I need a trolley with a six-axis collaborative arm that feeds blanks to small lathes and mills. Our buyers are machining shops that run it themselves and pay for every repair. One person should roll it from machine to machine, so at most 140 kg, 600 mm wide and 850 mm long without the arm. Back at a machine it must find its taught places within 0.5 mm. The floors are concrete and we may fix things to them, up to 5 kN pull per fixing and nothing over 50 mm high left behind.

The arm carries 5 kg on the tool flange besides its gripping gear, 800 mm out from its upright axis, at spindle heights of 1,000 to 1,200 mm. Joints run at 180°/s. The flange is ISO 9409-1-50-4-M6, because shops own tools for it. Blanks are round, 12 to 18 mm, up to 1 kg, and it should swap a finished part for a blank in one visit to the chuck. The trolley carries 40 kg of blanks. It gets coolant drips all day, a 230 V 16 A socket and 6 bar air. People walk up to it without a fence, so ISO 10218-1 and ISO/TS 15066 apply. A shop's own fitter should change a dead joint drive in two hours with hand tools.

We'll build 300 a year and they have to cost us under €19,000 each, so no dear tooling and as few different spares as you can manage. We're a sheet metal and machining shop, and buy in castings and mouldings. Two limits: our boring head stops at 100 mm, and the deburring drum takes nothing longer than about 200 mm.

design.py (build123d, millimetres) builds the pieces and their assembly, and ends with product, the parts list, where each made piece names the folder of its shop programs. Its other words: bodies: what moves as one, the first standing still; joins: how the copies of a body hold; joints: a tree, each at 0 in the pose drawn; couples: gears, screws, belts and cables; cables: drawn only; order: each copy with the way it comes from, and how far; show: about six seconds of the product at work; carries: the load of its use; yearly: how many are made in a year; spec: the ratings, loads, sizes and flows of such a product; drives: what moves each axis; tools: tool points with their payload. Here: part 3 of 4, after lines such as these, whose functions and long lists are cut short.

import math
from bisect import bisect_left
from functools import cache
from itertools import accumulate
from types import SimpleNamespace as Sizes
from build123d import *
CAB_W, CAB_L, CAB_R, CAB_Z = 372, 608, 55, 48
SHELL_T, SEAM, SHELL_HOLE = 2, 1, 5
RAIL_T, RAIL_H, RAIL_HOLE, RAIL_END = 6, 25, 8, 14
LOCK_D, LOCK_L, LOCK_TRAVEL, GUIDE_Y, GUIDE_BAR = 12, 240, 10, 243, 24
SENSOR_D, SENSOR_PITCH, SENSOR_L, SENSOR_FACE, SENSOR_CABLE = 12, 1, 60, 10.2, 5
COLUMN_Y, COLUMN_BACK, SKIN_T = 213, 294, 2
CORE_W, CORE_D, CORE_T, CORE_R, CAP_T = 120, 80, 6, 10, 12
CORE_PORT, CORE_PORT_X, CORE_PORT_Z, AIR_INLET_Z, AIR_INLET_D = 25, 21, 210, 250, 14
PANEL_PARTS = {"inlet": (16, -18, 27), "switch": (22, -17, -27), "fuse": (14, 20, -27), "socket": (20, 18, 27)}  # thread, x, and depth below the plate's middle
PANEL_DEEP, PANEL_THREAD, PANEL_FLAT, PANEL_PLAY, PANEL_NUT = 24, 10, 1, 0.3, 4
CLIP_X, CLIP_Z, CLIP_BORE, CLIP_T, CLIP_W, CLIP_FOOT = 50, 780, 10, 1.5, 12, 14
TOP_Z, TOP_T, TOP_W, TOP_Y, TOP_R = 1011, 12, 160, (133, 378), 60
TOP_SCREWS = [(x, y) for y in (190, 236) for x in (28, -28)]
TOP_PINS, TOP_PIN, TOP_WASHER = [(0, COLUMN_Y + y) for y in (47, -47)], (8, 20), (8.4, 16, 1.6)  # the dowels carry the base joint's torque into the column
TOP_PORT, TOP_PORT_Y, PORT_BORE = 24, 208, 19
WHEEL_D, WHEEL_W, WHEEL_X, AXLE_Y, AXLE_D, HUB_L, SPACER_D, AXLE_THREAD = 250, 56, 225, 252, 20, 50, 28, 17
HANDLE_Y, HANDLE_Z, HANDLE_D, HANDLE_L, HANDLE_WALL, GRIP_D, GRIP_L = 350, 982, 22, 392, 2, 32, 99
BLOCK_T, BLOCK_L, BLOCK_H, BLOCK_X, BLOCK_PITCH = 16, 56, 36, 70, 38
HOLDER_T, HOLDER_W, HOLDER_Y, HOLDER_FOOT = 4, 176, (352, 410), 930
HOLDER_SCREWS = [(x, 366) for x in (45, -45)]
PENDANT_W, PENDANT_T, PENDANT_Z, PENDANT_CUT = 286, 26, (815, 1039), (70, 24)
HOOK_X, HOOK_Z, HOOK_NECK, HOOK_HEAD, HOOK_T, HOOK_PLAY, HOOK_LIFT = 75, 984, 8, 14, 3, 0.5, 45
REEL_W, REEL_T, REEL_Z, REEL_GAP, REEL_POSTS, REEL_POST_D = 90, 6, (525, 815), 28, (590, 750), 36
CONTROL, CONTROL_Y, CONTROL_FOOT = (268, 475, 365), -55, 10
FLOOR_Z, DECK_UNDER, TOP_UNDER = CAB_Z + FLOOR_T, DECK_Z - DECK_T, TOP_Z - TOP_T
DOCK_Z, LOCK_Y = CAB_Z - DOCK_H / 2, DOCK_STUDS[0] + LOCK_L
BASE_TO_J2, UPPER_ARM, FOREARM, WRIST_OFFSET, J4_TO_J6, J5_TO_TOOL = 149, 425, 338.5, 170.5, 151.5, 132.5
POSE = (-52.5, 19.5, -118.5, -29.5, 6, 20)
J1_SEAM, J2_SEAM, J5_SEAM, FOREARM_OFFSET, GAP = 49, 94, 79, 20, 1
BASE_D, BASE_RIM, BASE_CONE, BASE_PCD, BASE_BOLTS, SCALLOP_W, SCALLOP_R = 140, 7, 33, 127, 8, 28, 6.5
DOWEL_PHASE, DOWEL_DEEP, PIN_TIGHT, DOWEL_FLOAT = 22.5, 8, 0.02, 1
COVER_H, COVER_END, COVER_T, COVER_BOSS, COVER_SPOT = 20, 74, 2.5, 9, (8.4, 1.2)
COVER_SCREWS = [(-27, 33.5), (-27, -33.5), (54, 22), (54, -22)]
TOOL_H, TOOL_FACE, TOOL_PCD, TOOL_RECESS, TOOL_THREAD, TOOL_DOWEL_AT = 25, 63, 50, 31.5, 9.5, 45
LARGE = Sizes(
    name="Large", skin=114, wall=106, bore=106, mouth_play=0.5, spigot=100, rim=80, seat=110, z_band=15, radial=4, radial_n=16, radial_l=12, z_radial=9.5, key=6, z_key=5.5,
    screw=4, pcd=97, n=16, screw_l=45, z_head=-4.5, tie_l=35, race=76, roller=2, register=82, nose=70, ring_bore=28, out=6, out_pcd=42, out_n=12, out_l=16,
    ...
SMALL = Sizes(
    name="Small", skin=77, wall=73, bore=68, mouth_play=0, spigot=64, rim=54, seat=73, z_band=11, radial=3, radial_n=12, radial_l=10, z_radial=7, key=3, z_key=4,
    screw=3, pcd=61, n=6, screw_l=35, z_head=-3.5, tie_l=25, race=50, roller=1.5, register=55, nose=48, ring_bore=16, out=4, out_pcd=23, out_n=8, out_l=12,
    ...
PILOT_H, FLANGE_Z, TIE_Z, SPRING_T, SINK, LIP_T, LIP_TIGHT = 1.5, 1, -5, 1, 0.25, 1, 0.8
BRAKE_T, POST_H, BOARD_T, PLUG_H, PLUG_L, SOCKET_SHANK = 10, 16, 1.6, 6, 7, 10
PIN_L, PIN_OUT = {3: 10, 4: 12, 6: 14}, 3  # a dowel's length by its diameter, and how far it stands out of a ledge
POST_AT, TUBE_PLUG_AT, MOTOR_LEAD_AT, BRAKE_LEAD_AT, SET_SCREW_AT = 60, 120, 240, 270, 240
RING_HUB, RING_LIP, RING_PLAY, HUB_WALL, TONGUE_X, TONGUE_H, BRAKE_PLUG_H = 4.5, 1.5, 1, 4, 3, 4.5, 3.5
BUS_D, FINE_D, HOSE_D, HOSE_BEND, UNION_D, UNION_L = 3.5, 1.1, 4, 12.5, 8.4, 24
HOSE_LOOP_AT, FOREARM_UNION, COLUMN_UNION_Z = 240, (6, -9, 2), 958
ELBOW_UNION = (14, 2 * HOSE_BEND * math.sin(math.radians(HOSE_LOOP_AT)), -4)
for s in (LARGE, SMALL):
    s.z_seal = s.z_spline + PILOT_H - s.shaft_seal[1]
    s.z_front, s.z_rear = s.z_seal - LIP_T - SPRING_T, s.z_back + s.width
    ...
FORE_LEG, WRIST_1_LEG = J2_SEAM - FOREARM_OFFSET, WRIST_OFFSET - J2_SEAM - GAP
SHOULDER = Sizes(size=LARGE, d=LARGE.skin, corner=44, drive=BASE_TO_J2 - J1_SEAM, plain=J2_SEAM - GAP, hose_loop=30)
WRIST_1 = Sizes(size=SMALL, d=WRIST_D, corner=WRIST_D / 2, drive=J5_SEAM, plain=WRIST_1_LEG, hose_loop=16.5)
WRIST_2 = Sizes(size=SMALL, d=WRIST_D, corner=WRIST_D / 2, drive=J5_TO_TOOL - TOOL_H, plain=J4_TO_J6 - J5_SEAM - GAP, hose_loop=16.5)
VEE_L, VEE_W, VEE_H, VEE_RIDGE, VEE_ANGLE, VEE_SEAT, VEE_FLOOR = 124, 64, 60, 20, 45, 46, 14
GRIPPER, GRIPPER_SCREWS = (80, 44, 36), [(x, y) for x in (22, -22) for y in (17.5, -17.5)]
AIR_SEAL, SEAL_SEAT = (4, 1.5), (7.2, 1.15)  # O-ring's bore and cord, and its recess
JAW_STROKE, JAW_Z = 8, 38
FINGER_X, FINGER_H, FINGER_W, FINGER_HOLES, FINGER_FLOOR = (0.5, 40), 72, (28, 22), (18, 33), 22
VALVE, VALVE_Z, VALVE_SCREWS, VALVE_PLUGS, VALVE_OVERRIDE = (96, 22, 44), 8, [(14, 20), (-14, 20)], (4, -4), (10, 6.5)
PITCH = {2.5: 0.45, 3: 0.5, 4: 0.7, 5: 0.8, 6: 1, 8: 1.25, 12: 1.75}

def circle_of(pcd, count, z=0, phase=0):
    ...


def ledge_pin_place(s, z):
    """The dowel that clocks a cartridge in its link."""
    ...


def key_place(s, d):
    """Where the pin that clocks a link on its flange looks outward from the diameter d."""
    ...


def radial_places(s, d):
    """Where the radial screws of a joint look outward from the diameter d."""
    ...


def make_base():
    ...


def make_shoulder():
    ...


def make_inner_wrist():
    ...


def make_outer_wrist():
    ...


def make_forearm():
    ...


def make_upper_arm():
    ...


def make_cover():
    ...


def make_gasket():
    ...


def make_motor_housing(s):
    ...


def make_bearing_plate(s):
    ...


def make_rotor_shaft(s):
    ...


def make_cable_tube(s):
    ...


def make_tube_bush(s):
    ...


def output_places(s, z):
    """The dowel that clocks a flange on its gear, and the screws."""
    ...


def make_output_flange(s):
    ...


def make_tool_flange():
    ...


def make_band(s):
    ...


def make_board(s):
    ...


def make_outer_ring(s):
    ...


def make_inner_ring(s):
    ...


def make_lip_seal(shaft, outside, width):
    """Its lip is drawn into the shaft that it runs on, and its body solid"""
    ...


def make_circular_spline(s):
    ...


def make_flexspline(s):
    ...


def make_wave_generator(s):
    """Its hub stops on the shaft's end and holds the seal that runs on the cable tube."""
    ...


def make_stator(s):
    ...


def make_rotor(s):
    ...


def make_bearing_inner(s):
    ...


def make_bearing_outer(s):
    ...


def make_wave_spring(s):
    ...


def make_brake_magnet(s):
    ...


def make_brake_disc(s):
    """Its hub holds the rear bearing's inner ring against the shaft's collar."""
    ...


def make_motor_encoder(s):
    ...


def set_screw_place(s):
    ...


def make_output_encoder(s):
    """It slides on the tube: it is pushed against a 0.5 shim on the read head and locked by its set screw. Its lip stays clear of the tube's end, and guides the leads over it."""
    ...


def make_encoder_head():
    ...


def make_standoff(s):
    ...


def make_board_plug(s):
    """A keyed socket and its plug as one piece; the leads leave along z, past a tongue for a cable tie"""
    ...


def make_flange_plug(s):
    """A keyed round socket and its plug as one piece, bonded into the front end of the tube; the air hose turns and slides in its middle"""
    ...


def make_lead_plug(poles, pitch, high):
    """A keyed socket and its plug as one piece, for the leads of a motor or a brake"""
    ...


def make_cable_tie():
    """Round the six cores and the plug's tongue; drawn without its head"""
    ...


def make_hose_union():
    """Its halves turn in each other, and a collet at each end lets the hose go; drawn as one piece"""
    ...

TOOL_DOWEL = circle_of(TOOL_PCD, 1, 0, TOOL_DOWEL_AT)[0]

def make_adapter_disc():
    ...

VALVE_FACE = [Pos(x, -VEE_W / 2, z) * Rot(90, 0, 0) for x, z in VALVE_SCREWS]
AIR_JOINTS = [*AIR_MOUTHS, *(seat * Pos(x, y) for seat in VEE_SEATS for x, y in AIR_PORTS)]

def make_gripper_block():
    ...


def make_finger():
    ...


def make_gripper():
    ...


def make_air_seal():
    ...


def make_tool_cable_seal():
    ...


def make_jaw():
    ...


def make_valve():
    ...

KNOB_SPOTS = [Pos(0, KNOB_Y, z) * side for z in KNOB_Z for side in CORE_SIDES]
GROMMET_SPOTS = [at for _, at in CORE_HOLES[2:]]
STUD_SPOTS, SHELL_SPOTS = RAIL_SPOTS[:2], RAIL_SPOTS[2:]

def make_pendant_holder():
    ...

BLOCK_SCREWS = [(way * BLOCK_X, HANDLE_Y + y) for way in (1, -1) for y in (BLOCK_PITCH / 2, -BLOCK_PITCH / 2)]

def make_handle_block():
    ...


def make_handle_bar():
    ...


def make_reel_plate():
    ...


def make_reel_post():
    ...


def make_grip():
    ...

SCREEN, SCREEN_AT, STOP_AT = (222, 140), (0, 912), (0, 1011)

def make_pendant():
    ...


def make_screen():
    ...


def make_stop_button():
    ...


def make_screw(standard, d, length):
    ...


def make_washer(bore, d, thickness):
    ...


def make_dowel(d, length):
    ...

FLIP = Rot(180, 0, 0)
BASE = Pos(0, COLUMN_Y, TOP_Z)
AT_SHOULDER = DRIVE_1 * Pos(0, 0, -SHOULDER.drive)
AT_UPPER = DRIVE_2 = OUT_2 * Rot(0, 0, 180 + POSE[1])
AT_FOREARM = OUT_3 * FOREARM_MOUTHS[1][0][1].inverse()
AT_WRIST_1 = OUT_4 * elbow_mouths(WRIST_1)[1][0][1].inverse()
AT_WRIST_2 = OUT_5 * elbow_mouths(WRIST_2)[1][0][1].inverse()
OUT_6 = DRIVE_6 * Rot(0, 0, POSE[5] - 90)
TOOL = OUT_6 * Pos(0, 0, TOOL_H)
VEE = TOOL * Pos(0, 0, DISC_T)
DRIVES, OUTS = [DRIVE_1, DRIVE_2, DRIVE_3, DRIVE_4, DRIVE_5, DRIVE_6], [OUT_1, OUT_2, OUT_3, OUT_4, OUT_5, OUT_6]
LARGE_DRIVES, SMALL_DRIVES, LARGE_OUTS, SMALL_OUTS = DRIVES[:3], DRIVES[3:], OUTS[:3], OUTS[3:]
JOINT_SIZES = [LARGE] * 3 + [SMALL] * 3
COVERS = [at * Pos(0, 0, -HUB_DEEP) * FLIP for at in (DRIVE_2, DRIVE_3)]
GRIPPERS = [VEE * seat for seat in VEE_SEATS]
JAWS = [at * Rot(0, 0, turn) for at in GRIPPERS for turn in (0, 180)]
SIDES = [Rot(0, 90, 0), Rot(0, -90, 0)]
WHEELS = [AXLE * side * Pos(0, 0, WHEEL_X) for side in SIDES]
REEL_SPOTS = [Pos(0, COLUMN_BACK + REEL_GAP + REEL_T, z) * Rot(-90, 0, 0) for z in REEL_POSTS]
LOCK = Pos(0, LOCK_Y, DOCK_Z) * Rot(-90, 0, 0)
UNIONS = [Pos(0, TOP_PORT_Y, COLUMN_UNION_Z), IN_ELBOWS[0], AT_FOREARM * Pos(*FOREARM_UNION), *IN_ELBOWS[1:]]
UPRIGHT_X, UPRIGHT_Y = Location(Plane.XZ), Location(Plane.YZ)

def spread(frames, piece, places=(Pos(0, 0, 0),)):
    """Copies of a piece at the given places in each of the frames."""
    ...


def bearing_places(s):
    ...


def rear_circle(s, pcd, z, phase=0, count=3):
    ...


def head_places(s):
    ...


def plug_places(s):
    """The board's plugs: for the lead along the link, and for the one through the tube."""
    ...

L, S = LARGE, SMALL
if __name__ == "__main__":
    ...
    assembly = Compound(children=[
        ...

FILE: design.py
        *spread([Pos(x, y, TOP_UNDER - TOP_PIN[1] / 2) for x, y in TOP_PINS], make_dowel(*TOP_PIN)),  # Top plate dowel
        *spread([Pos(x, y, TOP_Z) for x, y in TOP_SCREWS], make_washer(*TOP_WASHER)),  # Top plate washer
        *spread([Pos(x, y, TOP_Z + TOP_WASHER[2]) for x, y in TOP_SCREWS], make_screw("ISO4762", 8, 25)),  # Top plate screw
        *spread([Pos(way * BLOCK_X - BLOCK_T / 2, HANDLE_Y, HANDLE_Z) for way in (1, -1)], make_handle_block(), [UPRIGHT_Y]),  # Handle block
        *spread([Pos(x, y, TOP_UNDER - BLOCK_H) * FLIP for x, y in BLOCK_SCREWS], make_screw("ISO4762", 6, 45)),  # Block screw
        *spread([Pos(way * BLOCK_X, HANDLE_Y, HANDLE_Z - HANDLE_D / 2 - 8) * FLIP for way in (1, -1)], make_screw("ISO4026", 6, 8)),  # Handle set screw
        Pos(0, HANDLE_Y, HANDLE_Z) * SIDES[0] * make_handle_bar(),  # Handle bar-1
        *spread([Pos(0, HANDLE_Y, HANDLE_Z) * side * Pos(0, 0, HANDLE_L / 2 + 3 - GRIP_L) for side in SIDES], make_grip()),  # Grip
        Pos(0, 0, 0) * make_pendant_holder(),  # Pendant holder-1
        *spread([Pos(x, y, TOP_Z + HOLDER_T) for x, y in HOLDER_SCREWS], make_screw("ISO7380", 6, 12)),  # Holder screw
        Pos(0, 0, 0) * make_pendant(),  # Pendant-1
        Pos(SCREEN_AT[0], HOLDER_Y[1] + PENDANT_T - 2, SCREEN_AT[1]) * make_screen(),  # Pendant screen-1
        Pos(STOP_AT[0], HOLDER_Y[1] + PENDANT_T, STOP_AT[1]) * Rot(-90, 0, 0) * make_stop_button(),  # Stop button-1
        *spread([Pos(0, COLUMN_BACK, z) * Rot(-90, 0, 0) for z in REEL_POSTS], make_reel_post()),  # Reel post
        Pos(0, COLUMN_BACK + REEL_GAP + REEL_T, 0) * UPRIGHT_X * make_reel_plate(),  # Reel plate-1
        *spread(REEL_SPOTS, make_washer(6.4, 18, 1.6)),  # Reel washer
        *spread(REEL_SPOTS, make_screw("ISO7380", 6, 45), [Pos(0, 0, 1.6)]),  # Reel screw

        BASE * make_base(),  # Base-1
        *spread([BASE], make_screw("ISO4762", 6, 16), circle_of(BASE_PCD, BASE_BOLTS, BASE_RIM)),  # Base screw
        *spread([BASE], make_dowel(6, 16), circle_of(BASE_PCD, 2, -10, DOWEL_PHASE)),  # Base dowel
        AT_SHOULDER * make_shoulder(),  # Shoulder-1
        AT_UPPER * make_upper_arm(),  # Upper arm-1
        *spread(COVERS, make_gasket()),  # Gasket
        *spread(COVERS, make_cover()),  # Cover
        *spread(COVERS, make_screw("ISO7380", 4, 30), [Pos(x, y, COVER_H - COVER_SPOT[1]) for x, y in COVER_SCREWS]),  # Cover screw
        AT_FOREARM * make_forearm(),  # Forearm-1
        AT_WRIST_1 * make_inner_wrist(),  # Inner wrist-1
        AT_WRIST_2 * make_outer_wrist(),  # Outer wrist-1
        OUT_6 * make_tool_flange(),  # Tool flange-1

        *spread(LARGE_DRIVES, make_motor_housing(L)),  # Large motor housing
        *spread(LARGE_DRIVES, make_stator(L)),  # Large stator
        *spread(LARGE_DRIVES, make_rotor(L)),  # Large rotor
        *spread(LARGE_DRIVES, make_rotor_shaft(L)),  # Large rotor shaft
        *spread(LARGE_DRIVES, make_bearing_inner(L), bearing_places(L)),  # Large bearing inner
        *spread(LARGE_DRIVES, make_bearing_outer(L), bearing_places(L)),  # Large bearing outer
        *spread(LARGE_DRIVES, make_wave_spring(L)),  # Large wave spring
        *spread(LARGE_DRIVES, make_bearing_plate(L)),  # Large bearing plate
        *spread(LARGE_DRIVES, make_lip_seal(L.journal, *L.shaft_seal), [Pos(0, 0, L.z_seal)]),  # Large shaft seal
        *spread(LARGE_DRIVES, make_wave_generator(L)),  # Large wave generator
        *spread(LARGE_DRIVES, make_lip_seal(L.tube, *L.tube_seal), [Pos(0, 0, L.z_wave[0] + LIP_T)]),  # Large tube seal
        *spread(LARGE_DRIVES, make_circular_spline(L)),  # Large circular spline
        *spread(LARGE_OUTS, make_flexspline(L)),  # Large flexspline
        *spread(LARGE_DRIVES, make_outer_ring(L)),  # Large roller bearing outer
        *spread(LARGE_OUTS, make_inner_ring(L)),  # Large roller bearing inner
        *spread(LARGE_DRIVES, make_lip_seal(L.nose, *L.nose_seal), [Pos(0, 0, -L.nose_seal[1])]),  # Large roller bearing seal
        *spread(LARGE_DRIVES, make_screw("ISO4762", L.screw, L.tie_l), circle_of(L.pcd, 2, TIE_Z, L.tie_at)),  # Large tie screw
        *spread(LARGE_DRIVES, make_screw("ISO4762", L.screw, L.screw_l), circle_of(L.pcd, L.n, L.z_head)),  # Large mounting screw
        *spread(LARGE_DRIVES, make_dowel(L.screw, PIN_L[L.screw]), [ledge_pin_place(L, L.z_ledge + PIN_OUT) * FLIP]),  # Large ledge pin
        *spread(LARGE_DRIVES, make_brake_magnet(L)),  # Large brake magnet
        *spread(LARGE_DRIVES, make_brake_disc(L)),  # Large brake disc
        *spread(LARGE_DRIVES, make_screw("ISO4762", L.small, 16), rear_circle(L, L.brake_pcd, L.z_brake)),  # Large brake screw
        *spread(LARGE_DRIVES, make_motor_encoder(L)),  # Large motor encoder
        *spread(LARGE_DRIVES, make_standoff(L), rear_circle(L, L.post_pcd, L.z_back, POST_AT)),  # Large standoff
        *spread(LARGE_DRIVES, make_board(L), [Pos(0, 0, L.z_board) * FLIP]),  # Large drive board
        *spread(LARGE_DRIVES, make_screw("ISO4762", L.small, 6), rear_circle(L, L.post_pcd, L.z_parts, POST_AT)),  # Large board screw
        *spread(LARGE_OUTS, make_cable_tube(L)),  # Large cable tube
        *spread(LARGE_DRIVES, make_tube_bush(L)),  # Large tube bush
        *spread(LARGE_DRIVES, make_output_encoder(L)),  # Large output encoder
        *spread(LARGE_DRIVES, make_screw("ISO4026", 3, HUB_WALL), [set_screw_place(L)]),  # Large encoder screw
        *spread(LARGE_DRIVES, make_lead_plug(3, L.wire_pitch, PLUG_H), circle_of(2 * L.lead_r, 1, L.z_board, MOTOR_LEAD_AT)),  # Large motor plug
        *spread(LARGE_DRIVES, make_board_plug(L), plug_places(L)),  # Large board plug
        *spread(LARGE_OUTS, make_output_flange(L)),  # Large output flange
        *spread(LARGE_DRIVES, make_flange_plug(L), [Rot(0, 0, TUBE_PLUG_AT)]),  # Large flange plug
        *spread(LARGE_OUTS, make_dowel(L.key, PIN_L[L.key]), [key_place(L, L.seat - 2) * FLIP]),  # Large key pin
        *spread(LARGE_OUTS, make_dowel(L.out, PIN_L[L.out]), [output_places(L, L.z_flange)[0][0] * FLIP]),  # Large output pin
        *spread(LARGE_OUTS, make_screw("ISO4762", L.out, L.out_l), output_places(L, L.z_flange)[1]),  # Large output screw
        *spread(LARGE_OUTS, make_screw("ISO10642", L.radial, L.radial_l), radial_places(L, L.seat - 2 * SINK)),  # Large radial screw
        *spread(LARGE_OUTS, make_band(L)),  # Large band

        *spread(SMALL_DRIVES, make_motor_housing(S)),  # Small motor housing
        *spread(SMALL_DRIVES, make_stator(S)),  # Small stator
        *spread(SMALL_DRIVES, make_rotor(S)),  # Small rotor
        *spread(SMALL_DRIVES, make_rotor_shaft(S)),  # Small rotor shaft
        *spread(SMALL_DRIVES, make_bearing_inner(S), bearing_places(S)),  # Small bearing inner
        *spread(SMALL_DRIVES, make_bearing_outer(S), bearing_places(S)),  # Small bearing outer
        *spread(SMALL_DRIVES, make_wave_spring(S)),  # Small wave spring
        *spread(SMALL_DRIVES, make_bearing_plate(S)),  # Small bearing plate
        *spread(SMALL_DRIVES, make_lip_seal(S.journal, *S.shaft_seal), [Pos(0, 0, S.z_seal)]),  # Small shaft seal
        *spread(SMALL_DRIVES, make_wave_generator(S)),  # Small wave generator
        *spread(SMALL_DRIVES, make_lip_seal(S.tube, *S.tube_seal), [Pos(0, 0, S.z_wave[0] + LIP_T)]),  # Small tube seal
        *spread(SMALL_DRIVES, make_circular_spline(S)),  # Small circular spline
        *spread(SMALL_OUTS, make_flexspline(S)),  # Small flexspline
        *spread(SMALL_DRIVES, make_outer_ring(S)),  # Small roller bearing outer
        *spread(SMALL_OUTS, make_inner_ring(S)),  # Small roller bearing inner
        *spread(SMALL_DRIVES, make_lip_seal(S.nose, *S.nose_seal), [Pos(0, 0, -S.nose_seal[1])]),  # Small roller bearing seal
        *spread(SMALL_DRIVES, make_screw("ISO4762", S.screw, S.tie_l), circle_of(S.pcd, 2, TIE_Z, S.tie_at)),  # Small tie screw
        *spread(SMALL_DRIVES, make_screw("ISO4762", S.screw, S.screw_l), circle_of(S.pcd, S.n, S.z_head)),  # Small mounting screw
        *spread(SMALL_DRIVES, make_dowel(S.screw, PIN_L[S.screw]), [ledge_pin_place(S, S.z_ledge + PIN_OUT) * FLIP]),  # Small ledge pin
        *spread(SMALL_DRIVES, make_brake_magnet(S)),  # Small brake magnet
        *spread(SMALL_DRIVES, make_brake_disc(S)),  # Small brake disc
        *spread(SMALL_DRIVES, make_screw("ISO4762", S.small, 16), rear_circle(S, S.brake_pcd, S.z_brake)),  # Small brake screw
        *spread(SMALL_DRIVES, make_motor_encoder(S)),  # Small motor encoder
        *spread(SMALL_DRIVES, make_standoff(S), rear_circle(S, S.post_pcd, S.z_back, POST_AT)),  # Small standoff
        *spread(SMALL_DRIVES, make_board(S), [Pos(0, 0, S.z_board) * FLIP]),  # Small drive board
        *spread(SMALL_DRIVES, make_screw("ISO4762", S.small, 6), rear_circle(S, S.post_pcd, S.z_parts, POST_AT)),  # Small board screw
        *spread(SMALL_OUTS, make_cable_tube(S)),  # Small cable tube
        *spread(SMALL_DRIVES, make_tube_bush(S)),  # Small tube bush
        *spread(SMALL_DRIVES, make_output_encoder(S)),  # Small output encoder
        *spread(SMALL_DRIVES, make_screw("ISO4026", 3, HUB_WALL), [set_screw_place(S)]),  # Small encoder screw
        *spread(SMALL_DRIVES, make_lead_plug(3, S.wire_pitch, PLUG_H), circle_of(2 * S.lead_r, 1, S.z_board, MOTOR_LEAD_AT)),  # Small motor plug
        *spread(SMALL_DRIVES, make_board_plug(S), plug_places(S)),  # Small board plug
        *spread(SMALL_OUTS[:2], make_output_flange(S)),  # Small output flange
        *spread(SMALL_DRIVES, make_flange_plug(S), [Rot(0, 0, TUBE_PLUG_AT)]),  # Small flange plug
        *spread(SMALL_OUTS[:2], make_dowel(S.key, PIN_L[S.key]), [key_place(S, S.seat - 2) * FLIP]),  # Small key pin
        *spread(SMALL_OUTS, make_dowel(S.out, PIN_L[S.out]), [output_places(S, S.z_flange)[0][0] * FLIP]),  # Small output pin
        *spread(SMALL_OUTS, make_screw("ISO4762", S.out, S.out_l), output_places(S, S.z_flange)[1]),  # Small output screw
        *spread(SMALL_OUTS[:2], make_screw("ISO10642", S.radial, S.radial_l), radial_places(S, S.seat - 2 * SINK)),  # Small radial screw
        *spread(SMALL_OUTS, make_band(S)),  # Small band
        *spread([at * place for s, at in zip(JOINT_SIZES, DRIVES) for place in head_places(s)], make_encoder_head()),  # Encoder head
        *spread([at * plug_places(s)[1] for s, at in zip(JOINT_SIZES, DRIVES)], make_cable_tie()),  # Cable tie
        *spread([at * circle_of(s.brake_pcd, 1, s.z_board, BRAKE_LEAD_AT)[0] for s, at in zip(JOINT_SIZES, DRIVES)], make_lead_plug(2, 2.2, BRAKE_PLUG_H)),  # Brake plug
        *spread(UNIONS, make_hose_union()),  # Hose union

        TOOL * make_adapter_disc(),  # Adapter disc-1
        VEE * make_gripper_block(),  # Gripper block-1
        *spread([TOOL], make_dowel(6, 22), [TOOL_DOWEL * Pos(0, 0, -DOWEL_DEEP)]),  # Tool dowel
        *spread([VEE], make_screw("ISO4762", 6, 30), circle_of(TOOL_PCD, 4, VEE_FLOOR)),  # Tool screw
        *spread(GRIPPERS, make_gripper()),  # Gripper
        *spread(GRIPPERS, make_screw("ISO4762", 4, 35), [Pos(x, y, GRIPPER[2] - 9) for x, y in GRIPPER_SCREWS]),  # Gripper screw
        *spread(JAWS, make_jaw()),  # Jaw
        *spread(JAWS, make_finger(), [Pos(0, 0, JAW_Z)]),  # Finger
        *spread(JAWS, make_screw("ISO4762", 4, 30), [Pos(x, 0, JAW_Z + FINGER_FLOOR) for x in FINGER_HOLES]),  # Finger screw
        *spread([VEE * at for at in AIR_JOINTS], make_air_seal(), [Pos(0, 0, SEAL_SEAT[1] / 2)]),  # Air seal
        VEE * Pos(0, 0, VEE_H) * make_tool_cable_seal(),  # Tool cable seal-1
        VEE * make_valve(),  # Valve-1
        *spread([VEE], make_screw("ISO4762", 4, 30), [at * Pos(0, 0, VALVE[1]) for at in VALVE_FACE]),  # Valve screw
    ])


# ---------------------------------------------------------------- what the pieces are
BLACK, PALE, ORANGE = "#1a1a1b paint", "#cfcfcc paint", "#d85c2c paint"
ALU, HARD_ALU, CAST, POM, NBR = "aluminium 6061-T6", "aluminium 7075-T6", "aluminium A356", "acetal (POM)", "rubber NBR"
STEEL, SHEET, STAINLESS, SHAFT_STEEL = "mild steel S235", "steel DC01", "stainless steel 304", "alloy steel 42CrMo4"
HARD_STAINLESS, BRONZE, FOAM = "stainless steel 420", "phosphor bronze", "foam"


def made(material, finish, *names):
    return {name: {"folder": name.lower().replace(" ", "_"), "material": material, "finish": finish} for name in names}


def bought(name, finish, grams, material="steel C45", **more):
    return {"bought": name, "finish": finish, "material": material, "grams": grams, **more}


def thread(d, at, length, male=False, pitch=None):
    """A thread that runs down from a place."""
    return {"male": male, "d": d, "pitch": pitch or PITCH.get(d, 1.5), "from": list(at.position), "to": list((at * Pos(0, 0, -length)).position)}

def cartridge_pieces(s, bearing, gear, motor, brake, grams):
    roller = f"crossed roller bearing {s.race} x {s.bore} x {-s.z_cross} with mounting holes, a nose and its lip seal"
    gram, screw, seal = iter(grams), "ISO4762 M{}x{}".format, "radial shaft seal {} x {} x {}".format
    pieces = {
        "circular spline": bought(gear, "steel", next(gram)),
        "flexspline": bought(gear, "blackened steel", next(gram), threads=[thread(s.out, at, s.z_cup - s.z_boss) for at in output_places(s, s.z_cup)[1]]),
        "wave generator": bought(gear, "brass", next(gram)),
        "roller bearing outer": bought(roller, "steel", next(gram), "bearing steel 100Cr6"),
        "roller bearing inner": bought(roller, "steel", next(gram), "bearing steel 100Cr6"),
        "roller bearing seal": bought(roller, "black rubber", round(s.nose / 20), NBR),
        "stator": bought(motor, "copper", next(gram), "electrical steel M270-35A"),
        "rotor": bought(motor, "dark grey paint", next(gram)),
        "brake magnet": bought(brake, "blackened steel", next(gram)),
        "brake disc": bought(brake, "steel", next(gram)),
        "motor encoder": bought(f"magnetic encoder ring {s.encoder} x {s.end}, absolute, 14 bit", "#5a4634 plastic", next(gram)),
        "output encoder": bought(f"magnetic encoder ring {s.encoder} x {s.tube}, absolute, 19 bit, on a hub", "#5a4634 plastic", next(gram), threads=[thread(3, set_screw_place(s), HUB_WALL)]),
        "motor plug": bought(f"keyed connector, 3 poles at {s.wire_pitch:g}, 60 V {20 if s is LARGE else 10} A", "white plastic", 1, "PA6-GF30 V0"),
        "encoder screw": {"bought": f"ISO4026 M3x{HUB_WALL}"},
        "shaft seal": bought(seal(s.journal, *s.shaft_seal), "black rubber", s.shaft_seal[1] - 2, NBR),
        "tube seal": bought(seal(s.tube, *s.tube_seal), "black rubber", s.tube_seal[1] - 2, NBR),
        "board plug": bought(f"keyed connector, 2 power and 4 signal poles, with a tongue, 60 V {s.amps} A", "white plastic", 2, "PA6-GF30 V0"),
        "flange plug": bought(f"keyed round connector {s.socket}, 2 power and 4 signal poles and a way for the hose, 60 V {s.amps} A", "black plastic", s.socket // 2, "PA6-GF30 V0"),
        **{name: {"bought": f"ISO2338 {d}x{PIN_L[d]}"} for name, d in (("ledge pin", s.screw), ("key pin", s.key), ("output pin", s.out))},
        "wave spring": bought(f"wave spring washer for bearing {bearing}, 2 high when free", "blackened steel", 1, "spring steel"),
        "standoff": bought(f"hexagon standoff M{s.small} x {POST_H}, male and female", "brass", s.post_af - 2.5, "brass C360",
                           threads=[thread(s.small, Pos(0, 0, 0), 6, True), thread(s.small, Pos(0, 0, POST_H), 7)]),
        "bearing inner": {"bought": f"BEARING {bearing}"}, "bearing outer": {"bought": f"BEARING {bearing}"},
        "tie screw": {"bought": screw(s.screw, s.tie_l)}, "mounting screw": {"bought": screw(s.screw, s.screw_l)},
        "brake screw": {"bought": screw(s.small, 16)}, "board screw": {"bought": screw(s.small, 6)},
        "output screw": {"bought": screw(s.out, s.out_l)}, "radial screw": {"bought": f"ISO10642 M{s.radial}x{s.radial_l}"}}
    return {
        **{f"{s.name} {name}": piece for name, piece in pieces.items()},
        **made(ALU, "aluminium", f"{s.name} motor housing", f"{s.name} bearing plate"),
        **made(HARD_ALU, "aluminium", f"{s.name} output flange"),
        **made(SHAFT_STEEL, "steel", f"{s.name} rotor shaft"),
        **made(HARD_STAINLESS, "stainless steel", f"{s.name} cable tube"),
        **made(BRONZE, "bronze", f"{s.name} tube bush"),
        **made(NBR, "black rubber", f"{s.name} band"),
        **made("FR4", "green", f"{s.name} drive board")}


GRIPPER_NAME, WHEEL_NAME = "parallel gripper 80 with double-acting air cylinder, 8 mm a jaw, 400 N at 6 bar", "wheel 250 x 56, solid rubber tyre, plain bore 20"
PENDANT_NAME, FOOT_NAME = "teach pendant 10.1 inch, 24 V, with two-channel emergency stop and brake release", "levelling foot 50, M12 x 60"
PIECES = {
    **made(STEEL, BLACK, "Floor plate", "Dock tube", "Column core", "Column cap", "Gusset", "Axle bracket", "Side rail", "Front rail", "Tray lug", "Top plate", "Pendant holder"),
    **made(STEEL, BLACK, "Lock guide", "Connector plate"),
    **made(SHAFT_STEEL, BLACK, "Dock socket"),
    **made(STEEL, "#3c3d3f paint", "Deck"),
    **made(SHEET, PALE, "Right shell", "Left shell", "Column skin"),
    **made(SHEET, BLACK, "Cable trough", "Trough end"),
    **made(STEEL, "zinc steel", "Axle"),
    **made(POM, "black plastic", "Wheel spacer", "Reel plate", "Reel post"),
    **made(STAINLESS, "stainless steel", "Handle bar"),
    **made(ALU, BLACK, "Handle block", "Base"),
    **made(CAST, BLACK, "Shoulder", "Upper arm"),
    **made(CAST, ORANGE, "Forearm", "Inner wrist", "Outer wrist"),
    **made("ABS", "#1a1a1b plastic", "Cover"),
    **made(FOAM, "black rubber", "Gasket"),
    **made(NBR, "black rubber", "Plate gasket"),
    **made(ALU, "aluminium", "Tool flange", "Adapter disc", "Gripper block", "Finger"),
    **cartridge_pieces(LARGE, 6805, "strain wave reducer size 25, long cup, high torque, 100:1, hollow", "frameless servo motor 85 x 33, 48 V, 0.13 N m/A, 1.75 N m",
                       "spring-applied brake 62, 3 N m, 48 V to lift, 24 V 6 W to hold", (545, 115, 175, 300, 240, 650, 220, 160, 32, 13, 26)),
    **cartridge_pieces(SMALL, 6803, "strain wave reducer size 17, long cup, high torque, 100:1, hollow", "frameless servo motor 50 x 19, 48 V, 0.06 N m/A, 0.3 N m",
                       "spring-applied brake 39, 0.6 N m, 48 V to lift, 24 V 3 W to hold", (210, 42, 50, 93, 76, 125, 35, 55, 12, 6, 14)),
    "Encoder head": bought("magnetic encoder read head, 3.3 V", "black plastic", 0.1, "PBT-GF30"),
    "Brake plug": bought("keyed connector, 2 poles, 60 V 2 A", "white plastic", 0.2, "PA6-GF30 V0"),
    "Cable tie": bought("cable tie 2.5", "black plastic", 0.1, "PA6"),
    "Gripper": bought(GRIPPER_NAME, "#7d8768 paint", 340, ALU),
    "Jaw": bought(GRIPPER_NAME, "steel", 70, threads=[thread(4, Pos(x, 0, JAW_Z), 10) for x in FINGER_HOLES]),
    "Valve": bought("valve terminal with CAN node, two 5/3 closed-centre valves, pilot check valves and hand overrides, 24 V 3 W", "#c3c5c9 plastic", 260, ALU),
    "Air seal": {"bought": "ORING {}x{}".format(*AIR_SEAL), "material": NBR},
    "Tool cable seal": bought("sealing grommet 12 for a 4 hose and a 3.5 cable", "black rubber", 1, NBR),
    "Wheel hub": bought(WHEEL_NAME, "black plastic", 650, "PP"), "Tyre": bought(WHEEL_NAME, "#242424 rubber", 1350, "rubber NR"),
    "Wheel cap": bought("axle end cap 38 for M8", "blackened steel", 40),
    "Foot": bought(FOOT_NAME, "chrome", 150, threads=[thread(12, Pos(0, 0, 78), 52, True)]), "Foot pad": bought(FOOT_NAME, "black rubber", 9, "rubber NBR"),
    "Grip": bought("handle grip for 22 tube", "black rubber", 45, "TPE"),
    "Knob": bought("knurled thumb screw M6 x 8", "blackened steel", 13, threads=[thread(6, Pos(0, 0, 0), 8, True)]),
    "Controller": bought("robot controller, 230 V in, 48 V 1500 W and 24 V 3 A out, with fused rails, brake chopper, stop contactors, safety inputs and machine I/O", "grey paint", 14000, SHEET),
    **{name: bought(what, finish, grams, "PA6-GF30 V0", threads=[thread(PANEL_PARTS[spot][0], Pos(0, 0, 0), PANEL_THREAD, True)]) for name, spot, what, finish, grams in (
        ("Mains inlet", "inlet", "round mains inlet M16 with a flat, 3 poles, 250 V 10 A", "black plastic", 25),
        ("Main switch", "switch", "lockable rotary main switch M22 with a flat, 2 poles, 250 V 16 A", "red plastic", 60),
        ("Fuse holder", "fuse", "panel fuse holder M14 with a flat, and fuse 5 x 20, 250 V T 10 A", "black plastic", 12),
        ("Machine socket", "socket", "round socket M20 with a flat, 17 poles, 24 V signals", "black plastic", 35))},
    **{f"{spot.title()} nut": bought(f"panel nut M{d} x 1.5", "brass", round(d / 3), "brass C360", threads=[thread(d, Pos(0, 0, PANEL_NUT), PANEL_NUT)]) for spot, (d, _, _) in PANEL_PARTS.items()},
    "Dock sensor": bought("inductive safety sensor M12 x 1, flush, range 2, two outputs, 24 V 30 mA", "stainless steel", 25, STAINLESS,
                          threads=[thread(SENSOR_D, Pos(0, 0, SENSOR_L - 6), SENSOR_L - 6, True, SENSOR_PITCH)]),
    "Floor grommet": bought("cord grip grommet 14 for a 5 cable", "black rubber", 2, NBR),
    "Cable clip": bought("rubber-lined P-clip 10 for M5", "zinc steel", 5, SHEET),
    "Hose union": bought("push-in swivel union for 4 hose, 10 bar", "black plastic", 3, "PBT-GF30"),
    "Shell stud": bought("low-head shoulder screw M4, shoulder 5 x 2.3", "zinc steel", 2, threads=[thread(4, Pos(0, 0, -SHELL_T), RAIL_T, True)]),
    "Column strip": bought("self-adhesive closed-cell EPDM foam strip 6 x 4.3", "black rubber", 1, "foam"),
    "Earth terminal": bought("ring terminal M5 for two cores of 1.5 mm2", "tin", 2, "copper"),
    "Earth washer": bought("serrated lock washer DIN 6798 A 5.3", "zinc steel", 0.3, "spring steel"),  # drawn flat, without its teeth
    "Reel washer": bought("large plain washer 6.4 x 18 x 1.6", "blackened steel", 3),
    "Narrow grommet": bought("cord grip grommet 14 for a 6 cable", "black rubber", 1, NBR),
    "Wide grommet": bought("cable grommet 25 x 19", "black rubber", 2, NBR),
    "Arm cable sleeve": bought("guide sleeve 24 x 19", "black rubber", 4, NBR),
    "Air inlet": bought("bulkhead pressure regulator M14 x 1.5, 0 to 6 bar, with shut-off and exhaust, for 4 hose", "aluminium", 70, ALU, threads=[thread(AIR_INLET_D, Pos(0, 0, 0), 8, True)]),
    "Pendant": bought(PENDANT_NAME, "#1a1a1b plastic", 1450, "PC-ABS"),
    "Pendant screen": bought(PENDANT_NAME, "#30404f plastic", 120, "glass"), "Stop button": bought(PENDANT_NAME, "red plastic", 25, "PC"),
    **{name: {"bought": size} for size, names in {
        "ISO7380 M4x8": ["Shell screw"], "ISO10642 M4x16": ["Trough screw"], "ISO7380 M4x30": ["Cover screw"],
        "ISO7380 M6x12": ["Holder screw"], "ISO7380 M6x45": ["Reel screw"], "ISO7380 M8x16": ["Wheel screw"],
        "ISO4762 M4x30": ["Finger screw", "Valve screw"], "ISO4762 M4x35": ["Gripper screw"], "ISO4762 M5x8": ["Earth screw"], "ISO4762 M6x12": ["Controller screw"],
        "ISO4762 M6x16": ["Base screw"], "ISO4762 M6x30": ["Tool screw"], "ISO4762 M6x45": ["Block screw"], "ISO4762 M8x25": ["Top plate screw"],
        "ISO4026 M6x8": ["Handle set screw"], "ISO4032 M4": ["Trough nut"], "ISO4035 M12": ["Foot nut"],
        "ISO7380 M5x8": ["Clip screw"], "ISO7380 M5x12": ["Plate screw"], "ISO4762 M12x240": ["Lock screw"], "ISO4035 M12x1": ["Sensor nut"], "ISO7089 M8": ["Top plate washer"],
        "ISO2338 8x20": ["Top plate dowel"], "ISO2338 6x16": ["Base dowel"], "ISO2338 6x22": ["Tool dowel"]}.items() for name in names}}
for name in ("Cover screw", "Base screw", "Shell screw", "Trough screw"):
    PIECES[name]["finish"] = "zinc steel"


# ---------------------------------------------------------------- bodies and joints
AXES = ["base", "shoulder", "elbow", "wrist tilt", "wrist swing", "flange"]
LINKS = ["frame", "shoulder link", "upper arm", "forearm", "inner wrist", "outer wrist", "tool"]
HOUSED_IN, OUTPUT_ON = [LINKS[k] for k in (1, 2, 2, 3, 4, 5)], [LINKS[k] for k in (0, 1, 3, 4, 5, 6)]
CASTINGS = ["Shoulder-1", "Upper arm-1", "Upper arm-1", "Forearm-1", "Inner wrist-1", "Outer wrist-1"]
NEXT_PIECE = ["Base-1", "Shoulder-1", "Forearm-1", "Inner wrist-1", "Outer wrist-1", "Tool flange-1"]
LIMITS, SPEED, RATIO = (360, 360, 165, 360, 360, 360), 180, 100
# Rated and peak N m at 80% gear efficiency: 13.5 A and 19 A at 0.13 N m/A in the arm, 5 A and 10 A at 0.06 N m/A in the wrist.
# The gears bear 140 and 51 as their mean, 204 and 70 as a repeated peak, and 369 and 143 in a stop, where the brakes give 300 and 60.
TORQUES = [(140, 197)] * 3 + [(24, 48)] * 3


def copies(name, count, first=0):
    return [f"{name}-{first + k + 1}" for k in range(count)]


def of(j, name):
    """The copies of a cartridge's piece in joint j."""
    s = JOINT_SIZES[j]
    count = {"bearing inner": 2, "bearing outer": 2, "tie screw": 2, "mounting screw": s.n, "brake screw": 3, "standoff": 3, "board screw": 3,
             "output screw": s.out_n - 1, "radial screw": s.radial_n, "board plug": 2, "Encoder head": 2}.get(name, 1)
    return copies(name, count, j * count) if name[0].isupper() else copies(f"{s.name} {name}", count, j % 3 * count)


def all_of(j, *names):
    return [copy for name in names for copy in of(j, name)]


def flange_of(j):
    return of(j, "output flange") if j < 5 else ["Tool flange-1"]


def heading(frame, direction=(0, 0, 1)):
    return [round(v, 6) for v in (frame * Pos(*direction)).position - frame.position]


def hinge(name, on, moves, frame, way=1, **more):
    return {"name": name, "type": "hinge", "on": on, "moves": moves, "at": list(frame.position), "axis": heading(frame, (0, 0, way)), **more}


BODIES = {
    "frame": ["Floor plate-1"], "shoulder link": ["Shoulder-1", "Hose union-2"],
    "upper arm": ["Upper arm-1", *copies("Gasket", 2), *copies("Cover", 2), *copies("Cover screw", 8)],
    "forearm": ["Forearm-1", "Hose union-3"], "inner wrist": ["Inner wrist-1", "Hose union-4"], "outer wrist": ["Outer wrist-1", "Hose union-5"],
    "tool": ["Adapter disc-1", "Gripper block-1", "Tool dowel-1", "Valve-1", "Tool cable seal-1", *copies("Air seal", 8), *copies("Tool screw", 4),
             *copies("Gripper", 2), *copies("Gripper screw", 8), *copies("Valve screw", 2)],
    **{f"jaw {k + 1}": [f"Jaw-{k + 1}", f"Finger-{k + 1}", *copies("Finger screw", 2, 2 * k)] for k in range(4)},
    "pendant": ["Pendant-1", "Pendant screen-1", "Stop button-1"], "lock screw": ["Lock screw-1"],
    **{f"wheel {k}": [f"Wheel hub-{k}", f"Tyre-{k}"] for k in (1, 2)}}
JOINTS, COUPLES, MOTORS = [], [], []
GROMMETS = copies("Wide grommet", 2) + copies("Narrow grommet", 2)
# The frame and the deck are MAG welded, and the trough TIG welded, tight all round.
# Unless they pass through ABS, all screws but the thumb screws, the lock screw and the earth screws go in with thread locker, which isn't listed as a join
# The cover screws pass through ABS and go in dry, with a nylon patch on their thread.
JOINS = [
    *([copy, "Floor plate-1", "weld"] for copy in ["Column core-1", "Dock tube-1", *copies("Gusset", 2), *copies("Axle bracket", 2), *copies("Side rail", 2), "Front rail-1"]),
    *([copy, "Column core-1", "weld"] for copy in ["Column cap-1", *copies("Gusset", 2)]),
    *([copy, "Dock tube-1", "weld"] for copy in [*copies("Dock socket", 2), "Lock guide-1"]),
    *([copy, "Column cap-1", "press"] for copy in copies("Top plate dowel", 2)), *([copy, "Floor plate-1", "press"] for copy in copies("Floor grommet", 2)),
    *([copy, "Deck-1", "weld"] for copy in [*copies("Side rail", 2, 2), "Front rail-2", *copies("Tray lug", 3)]),
    *([copy, "Cable trough-1", "weld"] for copy in copies("Trough end", 2)), ["Column strip-1", "Deck-1", "glue"],
    *([copy, "Handle bar-1", "press"] for copy in copies("Grip", 2)),
    *([copy, "Top plate-1", "press"] for copy in copies("Base dowel", 2)), ["Tool cable seal-1", "Gripper block-1", "press"],
    *([copy, "Column core-1", "press"] for copy in GROMMETS), ["Arm cable sleeve-1", "Top plate-1", "press"]]
for j, axis in enumerate(AXES):
    BODIES[HOUSED_IN[j]] += all_of(j, "motor housing", "stator", "bearing outer", "wave spring", "bearing plate", "shaft seal", "circular spline", "roller bearing outer",
                                   "roller bearing seal", "tie screw", "mounting screw", "ledge pin", "brake magnet", "brake screw", "standoff", "drive board", "tube bush",
                                   "board screw", "Encoder head", "board plug", "motor plug", "Brake plug", "Cable tie")
    BODIES[OUTPUT_ON[j]] += all_of(j, "flexspline", "roller bearing inner", "cable tube", "output encoder", "encoder screw", "flange plug", "output pin", "output screw", "band") + flange_of(j)
    BODIES[f"{axis} rotor"] = all_of(j, "rotor shaft", "rotor", "bearing inner", "wave generator", "tube seal", "brake disc", "motor encoder")
    JOINTS += [hinge(axis, LINKS[j], LINKS[j + 1], DRIVES[j], 1 if j else -1, range=[-LIMITS[j] - POSE[j], LIMITS[j] - POSE[j]]),
               hinge(f"{axis} motor", HOUSED_IN[j], f"{axis} rotor", DRIVES[j], -1 if j == 1 else 1)]
    COUPLES.append({"follows": f"{axis} motor", "drive": axis, "ratio": -RATIO, "between": all_of(j, "wave generator", "flexspline"), "unit": True})
    MOTORS.append({"joint": axis, "by": all_of(j, "stator", "rotor"), "rated": TORQUES[j][0], "peak": TORQUES[j][1], "speed": SPEED, "brake": True})
    for names, holder, how in ((["stator"], "motor housing", "glue"), (["rotor", "motor encoder"], "rotor shaft", "glue"), (["cable tube"], "flexspline", "glue"),
                               (["bearing inner", "wave generator", "brake disc"], "rotor shaft", "press"), (["shaft seal"], "bearing plate", "press"),
                               (["tube seal"], "wave generator", "press"), (["output pin"], "roller bearing inner", "press"), (["output pin"], "flexspline", "press"),
                               (["flange plug"], "cable tube", "glue"), (["tube bush"], "drive board", "glue"),
                               (["Encoder head", "board plug", "motor plug", "Brake plug"], "drive board", "solder")):
        JOINS += [[copy, *of(j, holder), how] for copy in all_of(j, *names)]
    JOINS += [[*of(j, "Cable tie"), of(j, "board plug")[1], "tie"], [*of(j, "ledge pin"), CASTINGS[j], "press"], [*of(j, "band"), NEXT_PIECE[j], "press"]]
    if j < 5:
        BODIES[OUTPUT_ON[j]] += all_of(j, "key pin", "radial screw")
        JOINS.append([*of(j, "key pin"), *flange_of(j), "press"])
for k, at in enumerate(JAWS, 1):
    JOINTS.append({"name": f"grip {k}", "type": "slide", "on": "tool", "moves": f"jaw {k}",
                   "at": list((at * Pos(20, 0, JAW_Z - 8)).position), "axis": heading(at, (1, 0, 0)), "range": [0, JAW_STROKE]})
    MOTORS.append({"joint": f"grip {k}", "by": [f"Gripper-{(k + 1) // 2}", f"Jaw-{k}"], "rated": 200, "peak": 200, "speed": 80})
JOINTS += [hinge(f"roll {k}", "frame", f"wheel {k}", at) for k, at in enumerate(WHEELS, 1)]
JOINTS.append({"name": "unhook", "type": "slide", "on": "frame", "moves": "pendant", "at": [HOOK_X, HOLDER_Y[1] - HOLDER_T / 2, HOOK_Z], "axis": [0, 0, 1], "range": [0, HOOK_LIFT], "loose": True})
# The lock screw is drawn home in the stud's seat. Without a stud it runs on until its head meets the guide; 10 back, it frees the stud.
JOINTS.append({"name": "unlock", "type": "screw", "on": "frame", "moves": "lock screw", "at": [0, GUIDE_Y, DOCK_Z], "axis": [0, 1, 0], "pitch": PITCH[LOCK_D],
               "range": [round(360 * travel / PITCH[LOCK_D]) for travel in (GUIDE_Y + GUIDE_BAR / 2 - LOCK_Y, 3 * LOCK_TRAVEL)], "comes_out": True})


# ---------------------------------------------------------------- order of assembly
WORLD = Pos(0, 0, 0)


def put(names, frame=WORLD, way=(0, 0, 1), travel=60):
    return {"put": names, "from": heading(frame, way), "travel": travel}


def group(name, first, *steps):
    return {"group": name, "steps": [{"put": first}, *steps]}


def each(names, frames, travel=30):
    return [put([name], frame, travel=travel) for name, frame in zip(names, frames)]


def cartridge_steps(j):
    """Builds the cartridge of joint j aside, screws it into its link and gives it its flange."""
    name, s, at, rear = AXES[j], JOINT_SIZES[j], DRIVES[j], DRIVES[j] * FLIP
    inner, outer = of(j, "bearing inner"), of(j, "bearing outer")
    front = lambda *names: put(all_of(j, *names), at)
    behind = lambda *names: put(all_of(j, *names), rear)
    flange = put(of(j, "key pin"), OUTS[j] * key_place(s, 0)) if j < 5 else {"put": of(j, "band"), "in_place": "opened"}
    # Rear bearing, brake hub and wave generator are pressed on while the shaft's other end lies open and can be backed up.
    return [
        group(f"{name} rotor", of(j, "rotor shaft"), front("rotor"), put([inner[0], outer[0]], at)),
        group(f"{name} plate", of(j, "bearing plate"), front("shaft seal")),
        group(f"{name} cam", of(j, "wave generator"), front("tube seal")),
        group(f"{name} board", of(j, "drive board"), put(of(j, "Encoder head")[:1], at), put(of(j, "Encoder head")[1:], rear), behind("board plug"),
              front("motor plug", "Brake plug"), behind("tube bush")),
        group(f"{name} bearing", all_of(j, "roller bearing outer", "roller bearing inner", "roller bearing seal"), behind("flexspline"), front("output pin"), behind("cable tube")),
        group(f"{name} cartridge", of(j, "motor housing"), front("stator"), put([f"@{name} rotor"], at, travel=80), front("wave spring"), put([f"@{name} plate"], at),
              put([inner[1], outer[1]], rear), behind("brake magnet", "brake disc"), behind("brake screw"), put([f"@{name} cam"], at), front("circular spline"),
              put([f"@{name} bearing"], at, travel=120), front("tie screw"), behind("motor encoder"), behind("standoff"), put([f"@{name} board"], rear),
              behind("board screw"), behind("output encoder"), put(of(j, "encoder screw"), at * set_screw_place(s), travel=40), front("flange plug"),
              {"put": of(j, "Cable tie"), "in_place": "tied"}),
        group(f"{name} flange", flange_of(j), flange)], [
        front("ledge pin"), put([f"@{name} cartridge"], at, travel=120), front("mounting screw"), put([f"@{name} flange"], at), front("output screw")]


def link_steps(name, *joints, union=None):
    """The link's hose is threaded through the cartridge's tube as that goes in, and its union hangs in the link's other mouth."""
    aside, fitted = zip(*map(cartridge_steps, joints))
    hose = [put([f"Hose union-{union}"], UNIONS[union - 1], travel=110)] if union else []
    return [*sum(aside, []), group(name, [CASTINGS[joints[0]]], *sum(fitted, []), *hose)]


def joining_steps(j, what, way):
    """Pushes a link onto the spigot of joint j, screws it fast all round and slides the band over the screws."""
    s = JOINT_SIZES[j]
    return [put([f"@{what}"], DRIVES[j], (0, 0, way)), *each(of(j, "radial screw"), [OUTS[j] * at for at in radial_places(s, s.seat)], 16), {"put": of(j, "band"), "in_place": "opened"}]


RIGHT, LEFT, BACK, FRONT, BELOW = (1, 0, 0), (-1, 0, 0), (0, 1, 0), (0, -1, 0), (0, 0, -1)
ORDER = [
    group("dock", ["Dock tube-1"], put([*copies("Dock socket", 2), "Lock guide-1"])),
    {"put": ["Floor plate-1"]}, put(["@dock"], way=BELOW), put(["Column core-1"]), put(["Column cap-1"]), put(copies("Axle bracket", 2)), put(["Gusset-1"]), put(["Gusset-2"]),
    put([*copies("Side rail", 2), "Front rail-1"]),
    *(step for k in range(1, 5) for step in (group(f"foot {k}", [f"Foot-{k}", f"Foot pad-{k}"], put([f"Foot nut-{k}"])), put([f"@foot {k}"], way=BELOW, travel=40))),
    put(["Lock screw-1"], LOCK, travel=300), put(copies("Dock sensor", 2), way=RIGHT), put(copies("Sensor nut", 2), way=RIGHT), put(copies("Floor grommet", 2)),
    put(["Axle-1"], way=RIGHT, travel=520), put(["Air inlet-1"], way=BACK), *each(GROMMETS, GROMMET_SPOTS),
    group("connectors", ["Connector plate-1"], put(["Mains inlet-1", "Main switch-1", "Fuse holder-1", "Machine socket-1"], way=BACK),
          put([f"{spot.title()} nut-1" for spot in PANEL_PARTS], way=FRONT), *(put([f"Earth {name}-2"], way=FRONT) for name in ("washer", "terminal", "screw"))),
    put(["Plate gasket-1"], way=BACK), put(["@connectors"], way=BACK), put(copies("Plate screw", 4), way=BACK),
    put(["Earth washer-1"]), put(["Earth terminal-1"]), put(["Earth screw-1"]), put(["Controller-1"]), put(copies("Controller screw", 4)),
    put(["Cable clip-1", "Hose union-1"], way=FRONT), put(["Clip screw-1"], way=FRONT),
    *each(copies("Shell stud", 2), STUD_SPOTS),
    *(put(names, at, travel=90) for k, at in enumerate(WHEELS, 1) for names in ([f"Wheel spacer-{k}"], [f"Wheel hub-{k}", f"Tyre-{k}"], [f"Wheel cap-{k}"], [f"Wheel screw-{k}"])),
    *({"put": [name], "path": [[0, 0, WHEEL_D - CAB_Z + 10], [way * CAB_W / 2, 0, 0]]} for name, way in (("Right shell-1", 1), ("Left shell-1", -1))),
    *each(copies("Shell screw", 6), SHELL_SPOTS[:6]),
    put(["Column skin-1"], travel=560),
    group("trough", ["Cable trough-1"], put(["Trough end-1"], way=BACK), put(["Trough end-2"], way=FRONT)),
    group("deck", ["Deck-1"], put(copies("Tray lug", 3)), put([*copies("Side rail", 2, 2), "Front rail-2"], way=BELOW), put(["@trough"], way=BELOW),
          put(copies("Trough screw", 3)), put(copies("Trough nut", 3), way=BELOW), put(["Column strip-1"])),
    put(["@deck"], travel=600), *each(copies("Shell screw", 8, 6), SHELL_SPOTS[6:]), *each(copies("Knob", 4), KNOB_SPOTS),
    put(copies("Reel post", 2), way=BACK), put(["Reel plate-1"], way=BACK), put(copies("Reel washer", 2), way=BACK), put(copies("Reel screw", 2), way=BACK),
    put(copies("Top plate dowel", 2)), put(["Top plate-1"]), put(copies("Top plate washer", 4)), put(copies("Top plate screw", 4)), put([*copies("Base dowel", 2), "Arm cable sleeve-1"]),
    put(copies("Handle block", 2), way=BELOW), put(copies("Block screw", 4), way=BELOW), put(["Handle bar-1"], way=RIGHT, travel=300),
    put(copies("Handle set screw", 2), way=BELOW), *each(copies("Grip", 2), SIDES, 110),
    put(["Pendant holder-1"]), put(copies("Holder screw", 2)), put(BODIES["pendant"], travel=260), put(["Base-1"]), put(copies("Base screw", BASE_BOLTS)),
    *link_steps("shoulder", 0, union=2), *joining_steps(0, "shoulder", -1),
    *link_steps("upper arm", 1, 2), *joining_steps(1, "upper arm", -1),
    *link_steps("forearm", 3, union=3), *joining_steps(2, "forearm", 1),
    *link_steps("inner wrist", 4, union=4), *joining_steps(3, "inner wrist", 1),
    *link_steps("outer wrist", 5, union=5), *joining_steps(4, "outer wrist", 1),
    *(put(copies(name, count), COVERS[0]) for name, count in (("Gasket", 2), ("Cover", 2), ("Cover screw", 8))),
    put(["Tool dowel-1"], TOOL), put(["Adapter disc-1"], TOOL), put(["Gripper block-1"], TOOL), put(copies("Tool screw", 4), TOOL, travel=80),
    put(["Tool cable seal-1"], TOOL), *each(copies("Air seal", 8), [VEE * at for at in AIR_JOINTS]), put(["Valve-1"], TOOL, FRONT), put(copies("Valve screw", 2), TOOL, FRONT),
    *(put(names, at) for k, at in enumerate(GRIPPERS) for names in (
        [f"Gripper-{k + 1}", *copies("Jaw", 2, 2 * k)], copies("Gripper screw", 4, 4 * k), copies("Finger", 2, 2 * k), copies("Finger screw", 4, 4 * k)))]


# ---------------------------------------------------------------- cables
# Each cartridge has a pigtail from its board through the tube to its flange plug, and each link three leads from there to the next board.
# The pigtail is six loose FEP cores round the hose: two for the motors' rail, and four of 0.25 mm2 for the bus pair, 24 V and the brakes' feed.
# They lie in a wave, half a turn there and back, whose slack lets them wind a whole turn either way. Crimp contacts go into their housings after threading.
# A link's leads are plugged onto the board before the cartridge goes in. Leads and hose have a service loop in each link and in the column,
# so that plug and union are coupled outside the link's mouth, or above the base.
LEAD_BEND, LEAD_PITCH, LOOP_BELOW, LOOP_PITCH, HOSE_SIDE = 11, 3.7, 20, 11, -8.5
BY_HOSE, BY_UNION, TRAP_Z, TRAP_H, CORE_LOOP_Z = 3.9, 6.2, 850, 70, 170
FINE_CORES = [(-1.75, "yellow"), (-0.6, "green"), (0.6, "white"), (1.75, "#6a3d9a")]


def point(body, frame, at, way):
    return [body, list((frame * Pos(*at)).position), heading(frame, tuple(Vector(way).normalized()))]


def backward(points):
    return [[body, at, [-v for v in way]] for body, at, way in points[::-1]]


def straight(length, drift=0):
    return length, 0, drift


def curve(degrees, radius=LEAD_BEND, drift=0):
    return radius * math.radians(abs(degrees)), degrees, drift


def lay(body, frame, start, *legs):
    """Sets off along -z and follows straights and curves, which turn toward +x first and may drift along y."""
    (x, y, z), angle, points = start, -math.pi / 2, [point(body, frame, start, BELOW)]
    for length, degrees, drift in (leg for leg in legs if leg[0] > 0.1):
        count = max(1, abs(degrees) // 45)
        step = math.radians(degrees) / count
        chord = length / count * (2 * math.sin(step / 2) / step if step else 1)
        for phase in (2 * math.pi * (k + 1) / count for k in range(count)):
            x, z, angle = x + chord * math.cos(angle + step / 2), z + chord * math.sin(angle + step / 2), angle + step
            aside, slope = drift * (phase - math.sin(phase)) / (2 * math.pi), drift / length * (1 - math.cos(phase))
            points.append(point(body, frame, (x, y + aside, z), (math.cos(angle), slope, math.sin(angle))))
        y += drift
    return points


def tube_frame(j):
    return DRIVES[j] * Rot(0, 0, TUBE_PLUG_AT)


def plug_top(s):
    return s.z_parts - PLUG_H


def round_the_hose(k, angle, r=BY_HOSE):
    """Where lead k, of -1, 0 and 1, lies beside the hose, when the middle one lies at the angle."""
    return tuple(Vector(r, 0).rotate(Axis.Z, angle + 60 * k))[:2]


def pigtail(j, y):
    """A core that lies at y across the board's plug."""
    s, x, steps = JOINT_SIZES[j], math.sqrt(LEAD_PITCH ** 2 - y ** 2), 8
    rise, swell = (2 if s is LARGE else 4), (s.tube_bore - s.core - 0.4) / 2 / LEAD_PITCH - 1
    start, end, radius = s.z_spigot - SOCKET_SHANK, plug_top(s) - rise, min((s.plug_r - x) / 2, HOSE_BEND)

    def wave(t):
        out = math.sin(math.pi * t) ** 2
        return Vector(x, y).rotate(Axis.Z, 180 * out) * (1 + swell * out) + Vector(0, 0, start + (end - start) * t)

    in_tube = [point(OUTPUT_ON[j] if t < 0.5 else HOUSED_IN[j], tube_frame(j), tuple(wave(t)), wave(t + 0.01) - wave(t - 0.01)) for t in (k / steps for k in range(steps))]
    return [*in_tube, *lay(HOUSED_IN[j], tube_frame(j), (x, y, end), curve(90, radius), straight(s.plug_r - x - 2 * radius), curve(90, radius), straight(rise))]


def pigtails(j):
    cores = [(LEAD_PITCH, "red", JOINT_SIZES[j].core), (-LEAD_PITCH, "black", JOINT_SIZES[j].core), *((y, colour, FINE_D) for y, colour in FINE_CORES)]
    return [{"d": d, "finish": f"{colour} rubber", "through": pigtail(j, y)} for y, colour, d in cores]


def from_board(j, y, *legs):
    s = JOINT_SIZES[j]
    return lay(HOUSED_IN[j], DRIVES[j], (s.plug_r, y, plug_top(s)), *legs)


SERVICE_LOOP = curve(-270, LEAD_BEND + 1, LOOP_PITCH), straight(10)


def in_elbow(j, e, k):
    """From the board of joint j, sidestepping its pigtail, through the service loop to the next flange plug."""
    (y, z), drop, sidestep = round_the_hose(k, -55), plug_top(e.size) + e.drive + LOOP_BELOW, 18.8
    legs = straight(drop - sidestep), curve(30, sidestep), curve(-30, sidestep), *SERVICE_LOOP
    return [*from_board(j, k * LEAD_PITCH, *legs), point(HOUSED_IN[j], DRIVES[j], (e.plain + GAP - e.size.z_socket, y, z - e.drive), RIGHT)]


def along_upper_arm(y0, y1, z):
    return [point("upper arm", AT_UPPER, (x, y, z), RIGHT) for x, y in ((130, y0), (UPPER_ARM - 130, y1))]


def along_forearm(y, z):
    return [point("forearm", AT_FOREARM, (x, y, z), RIGHT) for x in (70, 250)]


def down_the_column(across=(0, 0), wide=(0, 0)):
    """From the base's plug through the guide sleeve, past the union, and in a loop that hangs in the half round before the core, to the clip."""
    (x, y), radius, clip_y = across, CLIP_X / 4, COLUMN_BACK - CORE_D - CLIP_T - (CLIP_BORE - BY_HOSE) / 2 - 0.2
    places = [(x, COLUMN_Y + y, TOP_Z + J1_SEAM - LARGE.z_socket), (x, TOP_PORT_Y + y, TOP_Z - TOP_T / 2),
              *((wide[0], TOP_PORT_Y + wide[1], COLUMN_UNION_Z + k * UNION_L / 2) for k in (1, 0, -1))]
    loop = curve(180, radius - x), straight(TRAP_H), curve(-180, radius + x), straight(TRAP_Z + TRAP_H - CLIP_Z + CLIP_W)
    return [*(point("frame", WORLD, at, BELOW) for at in places), *lay("frame", WORLD, (x, clip_y + y, TRAP_Z), *loop)]

def chain(k, finish, d=None):
    """Lead k from the first flange plug back to the controller, and in each link from a board or flange plug to the next."""
    y, over_shelf = k * LEAD_PITCH, (curve(180), curve(-90))
    controller = point("frame", WORLD, (CLIP_X / 2 + 2 * y, CONTROL_Y + CONTROL[1] / 2 - 12, FLOOR_Z + CONTROL_FOOT + CONTROL[2]), BELOW)
    runs = [[*down_the_column(round_the_hose(k, -90), round_the_hose(k, -90, BY_UNION)), controller], in_elbow(0, SHOULDER, k),
            [*from_board(1, y, *over_shelf), *along_upper_arm(y, y, -82), *backward(from_board(2, -y, *over_shelf))],
            [point("forearm", AT_FOREARM, (*round_the_hose(-k, 180), FORE_LEG - LARGE.z_socket), BELOW),
             *lay("forearm", AT_FOREARM, (-BY_HOSE, y, 0), *SERVICE_LOOP), *along_forearm(y, 0), *backward(from_board(3, -y, curve(90)))],
            in_elbow(4, WRIST_1, k), in_elbow(5, WRIST_2, k)]
    return [{"d": d or (LARGE if n < 3 else SMALL).core, "finish": finish, "through": run} for n, run in enumerate(runs)]


def hose_in_joint(j, toward, *legs):
    """On the axis through the flange plug and the tube, and on behind the board, where it bends toward the given angle."""
    s = JOINT_SIZES[j]
    return [point(OUTPUT_ON[j], DRIVES[j], (0, 0, s.z_socket), BELOW), *lay(HOUSED_IN[j], DRIVES[j] * Rot(0, 0, toward), (0, 0, plug_top(s)), *legs)]


def hose_past_plug(j, *legs):
    """Through the joint, and beside the plug of the link's leads."""
    beside = lay(HOUSED_IN[j], DRIVES[j], (0, HOSE_SIDE, plug_top(JOINT_SIZES[j])), curve(90, HOSE_BEND), straight(24), *legs)
    return [*hose_in_joint(j, -25, curve(90, HOSE_BEND)), *beside[3:]]


def hose_in_elbow(j, e):
    """Through the joint and in a loop to the middle of the elbow's union; and from there toward the next flange plug."""
    x, y, z = ELBOW_UNION
    loop = straight(plug_top(e.size) + e.drive + e.hose_loop), curve(180, HOSE_BEND), straight(e.hose_loop + z - HOSE_BEND)
    start, middle, end = (point(HOUSED_IN[j], DRIVES[j], (along, y, z - e.drive), RIGHT) for along in (0, x, x + UNION_L / 2))
    run, offset = e.plain + GAP - e.size.z_socket - x - UNION_L / 2, math.hypot(y, z)
    halfway = point(HOUSED_IN[j], DRIVES[j], (x + (UNION_L + run) / 2, y / 2, z / 2 - e.drive), ((run ** 2 - offset ** 2) / (2 * run), -y, -z))
    return [*hose_in_joint(j, HOSE_LOOP_AT, *loop), start, middle], [middle, end, halfway]


def motor_leads(j):
    """Three phase wires pass the housing's wall together, and spread to their plug on the board; drawn without their slack"""
    s, at = JOINT_SIZES[j], DRIVES[j] * Rot(0, 0, MOTOR_LEAD_AT)
    d = 1.6 if s is LARGE else 1.2
    return [{"d": d, "finish": "orange rubber", "through": [point(HOUSED_IN[j], at, place, BELOW) for place in (
        *((s.lead_r + d * (0.3 if k else -0.6), 0.52 * d * k, z) for z in (s.z_stator[3], s.z_back)), (s.lead_r, k * s.wire_pitch, s.z_board + PLUG_H))]} for k in (-1, 0, 1)]


def brake_leads(j):
    s, at = JOINT_SIZES[j], DRIVES[j] * Rot(0, 0, BRAKE_LEAD_AT)
    return [{"d": 1.2, "finish": "white rubber", "through": [point(HOUSED_IN[j], at, (s.brake_pcd / 2, y, z), BELOW) for z in (s.z_brake, s.z_board + BRAKE_PLUG_H)]} for y in (1.1, -1.1)]
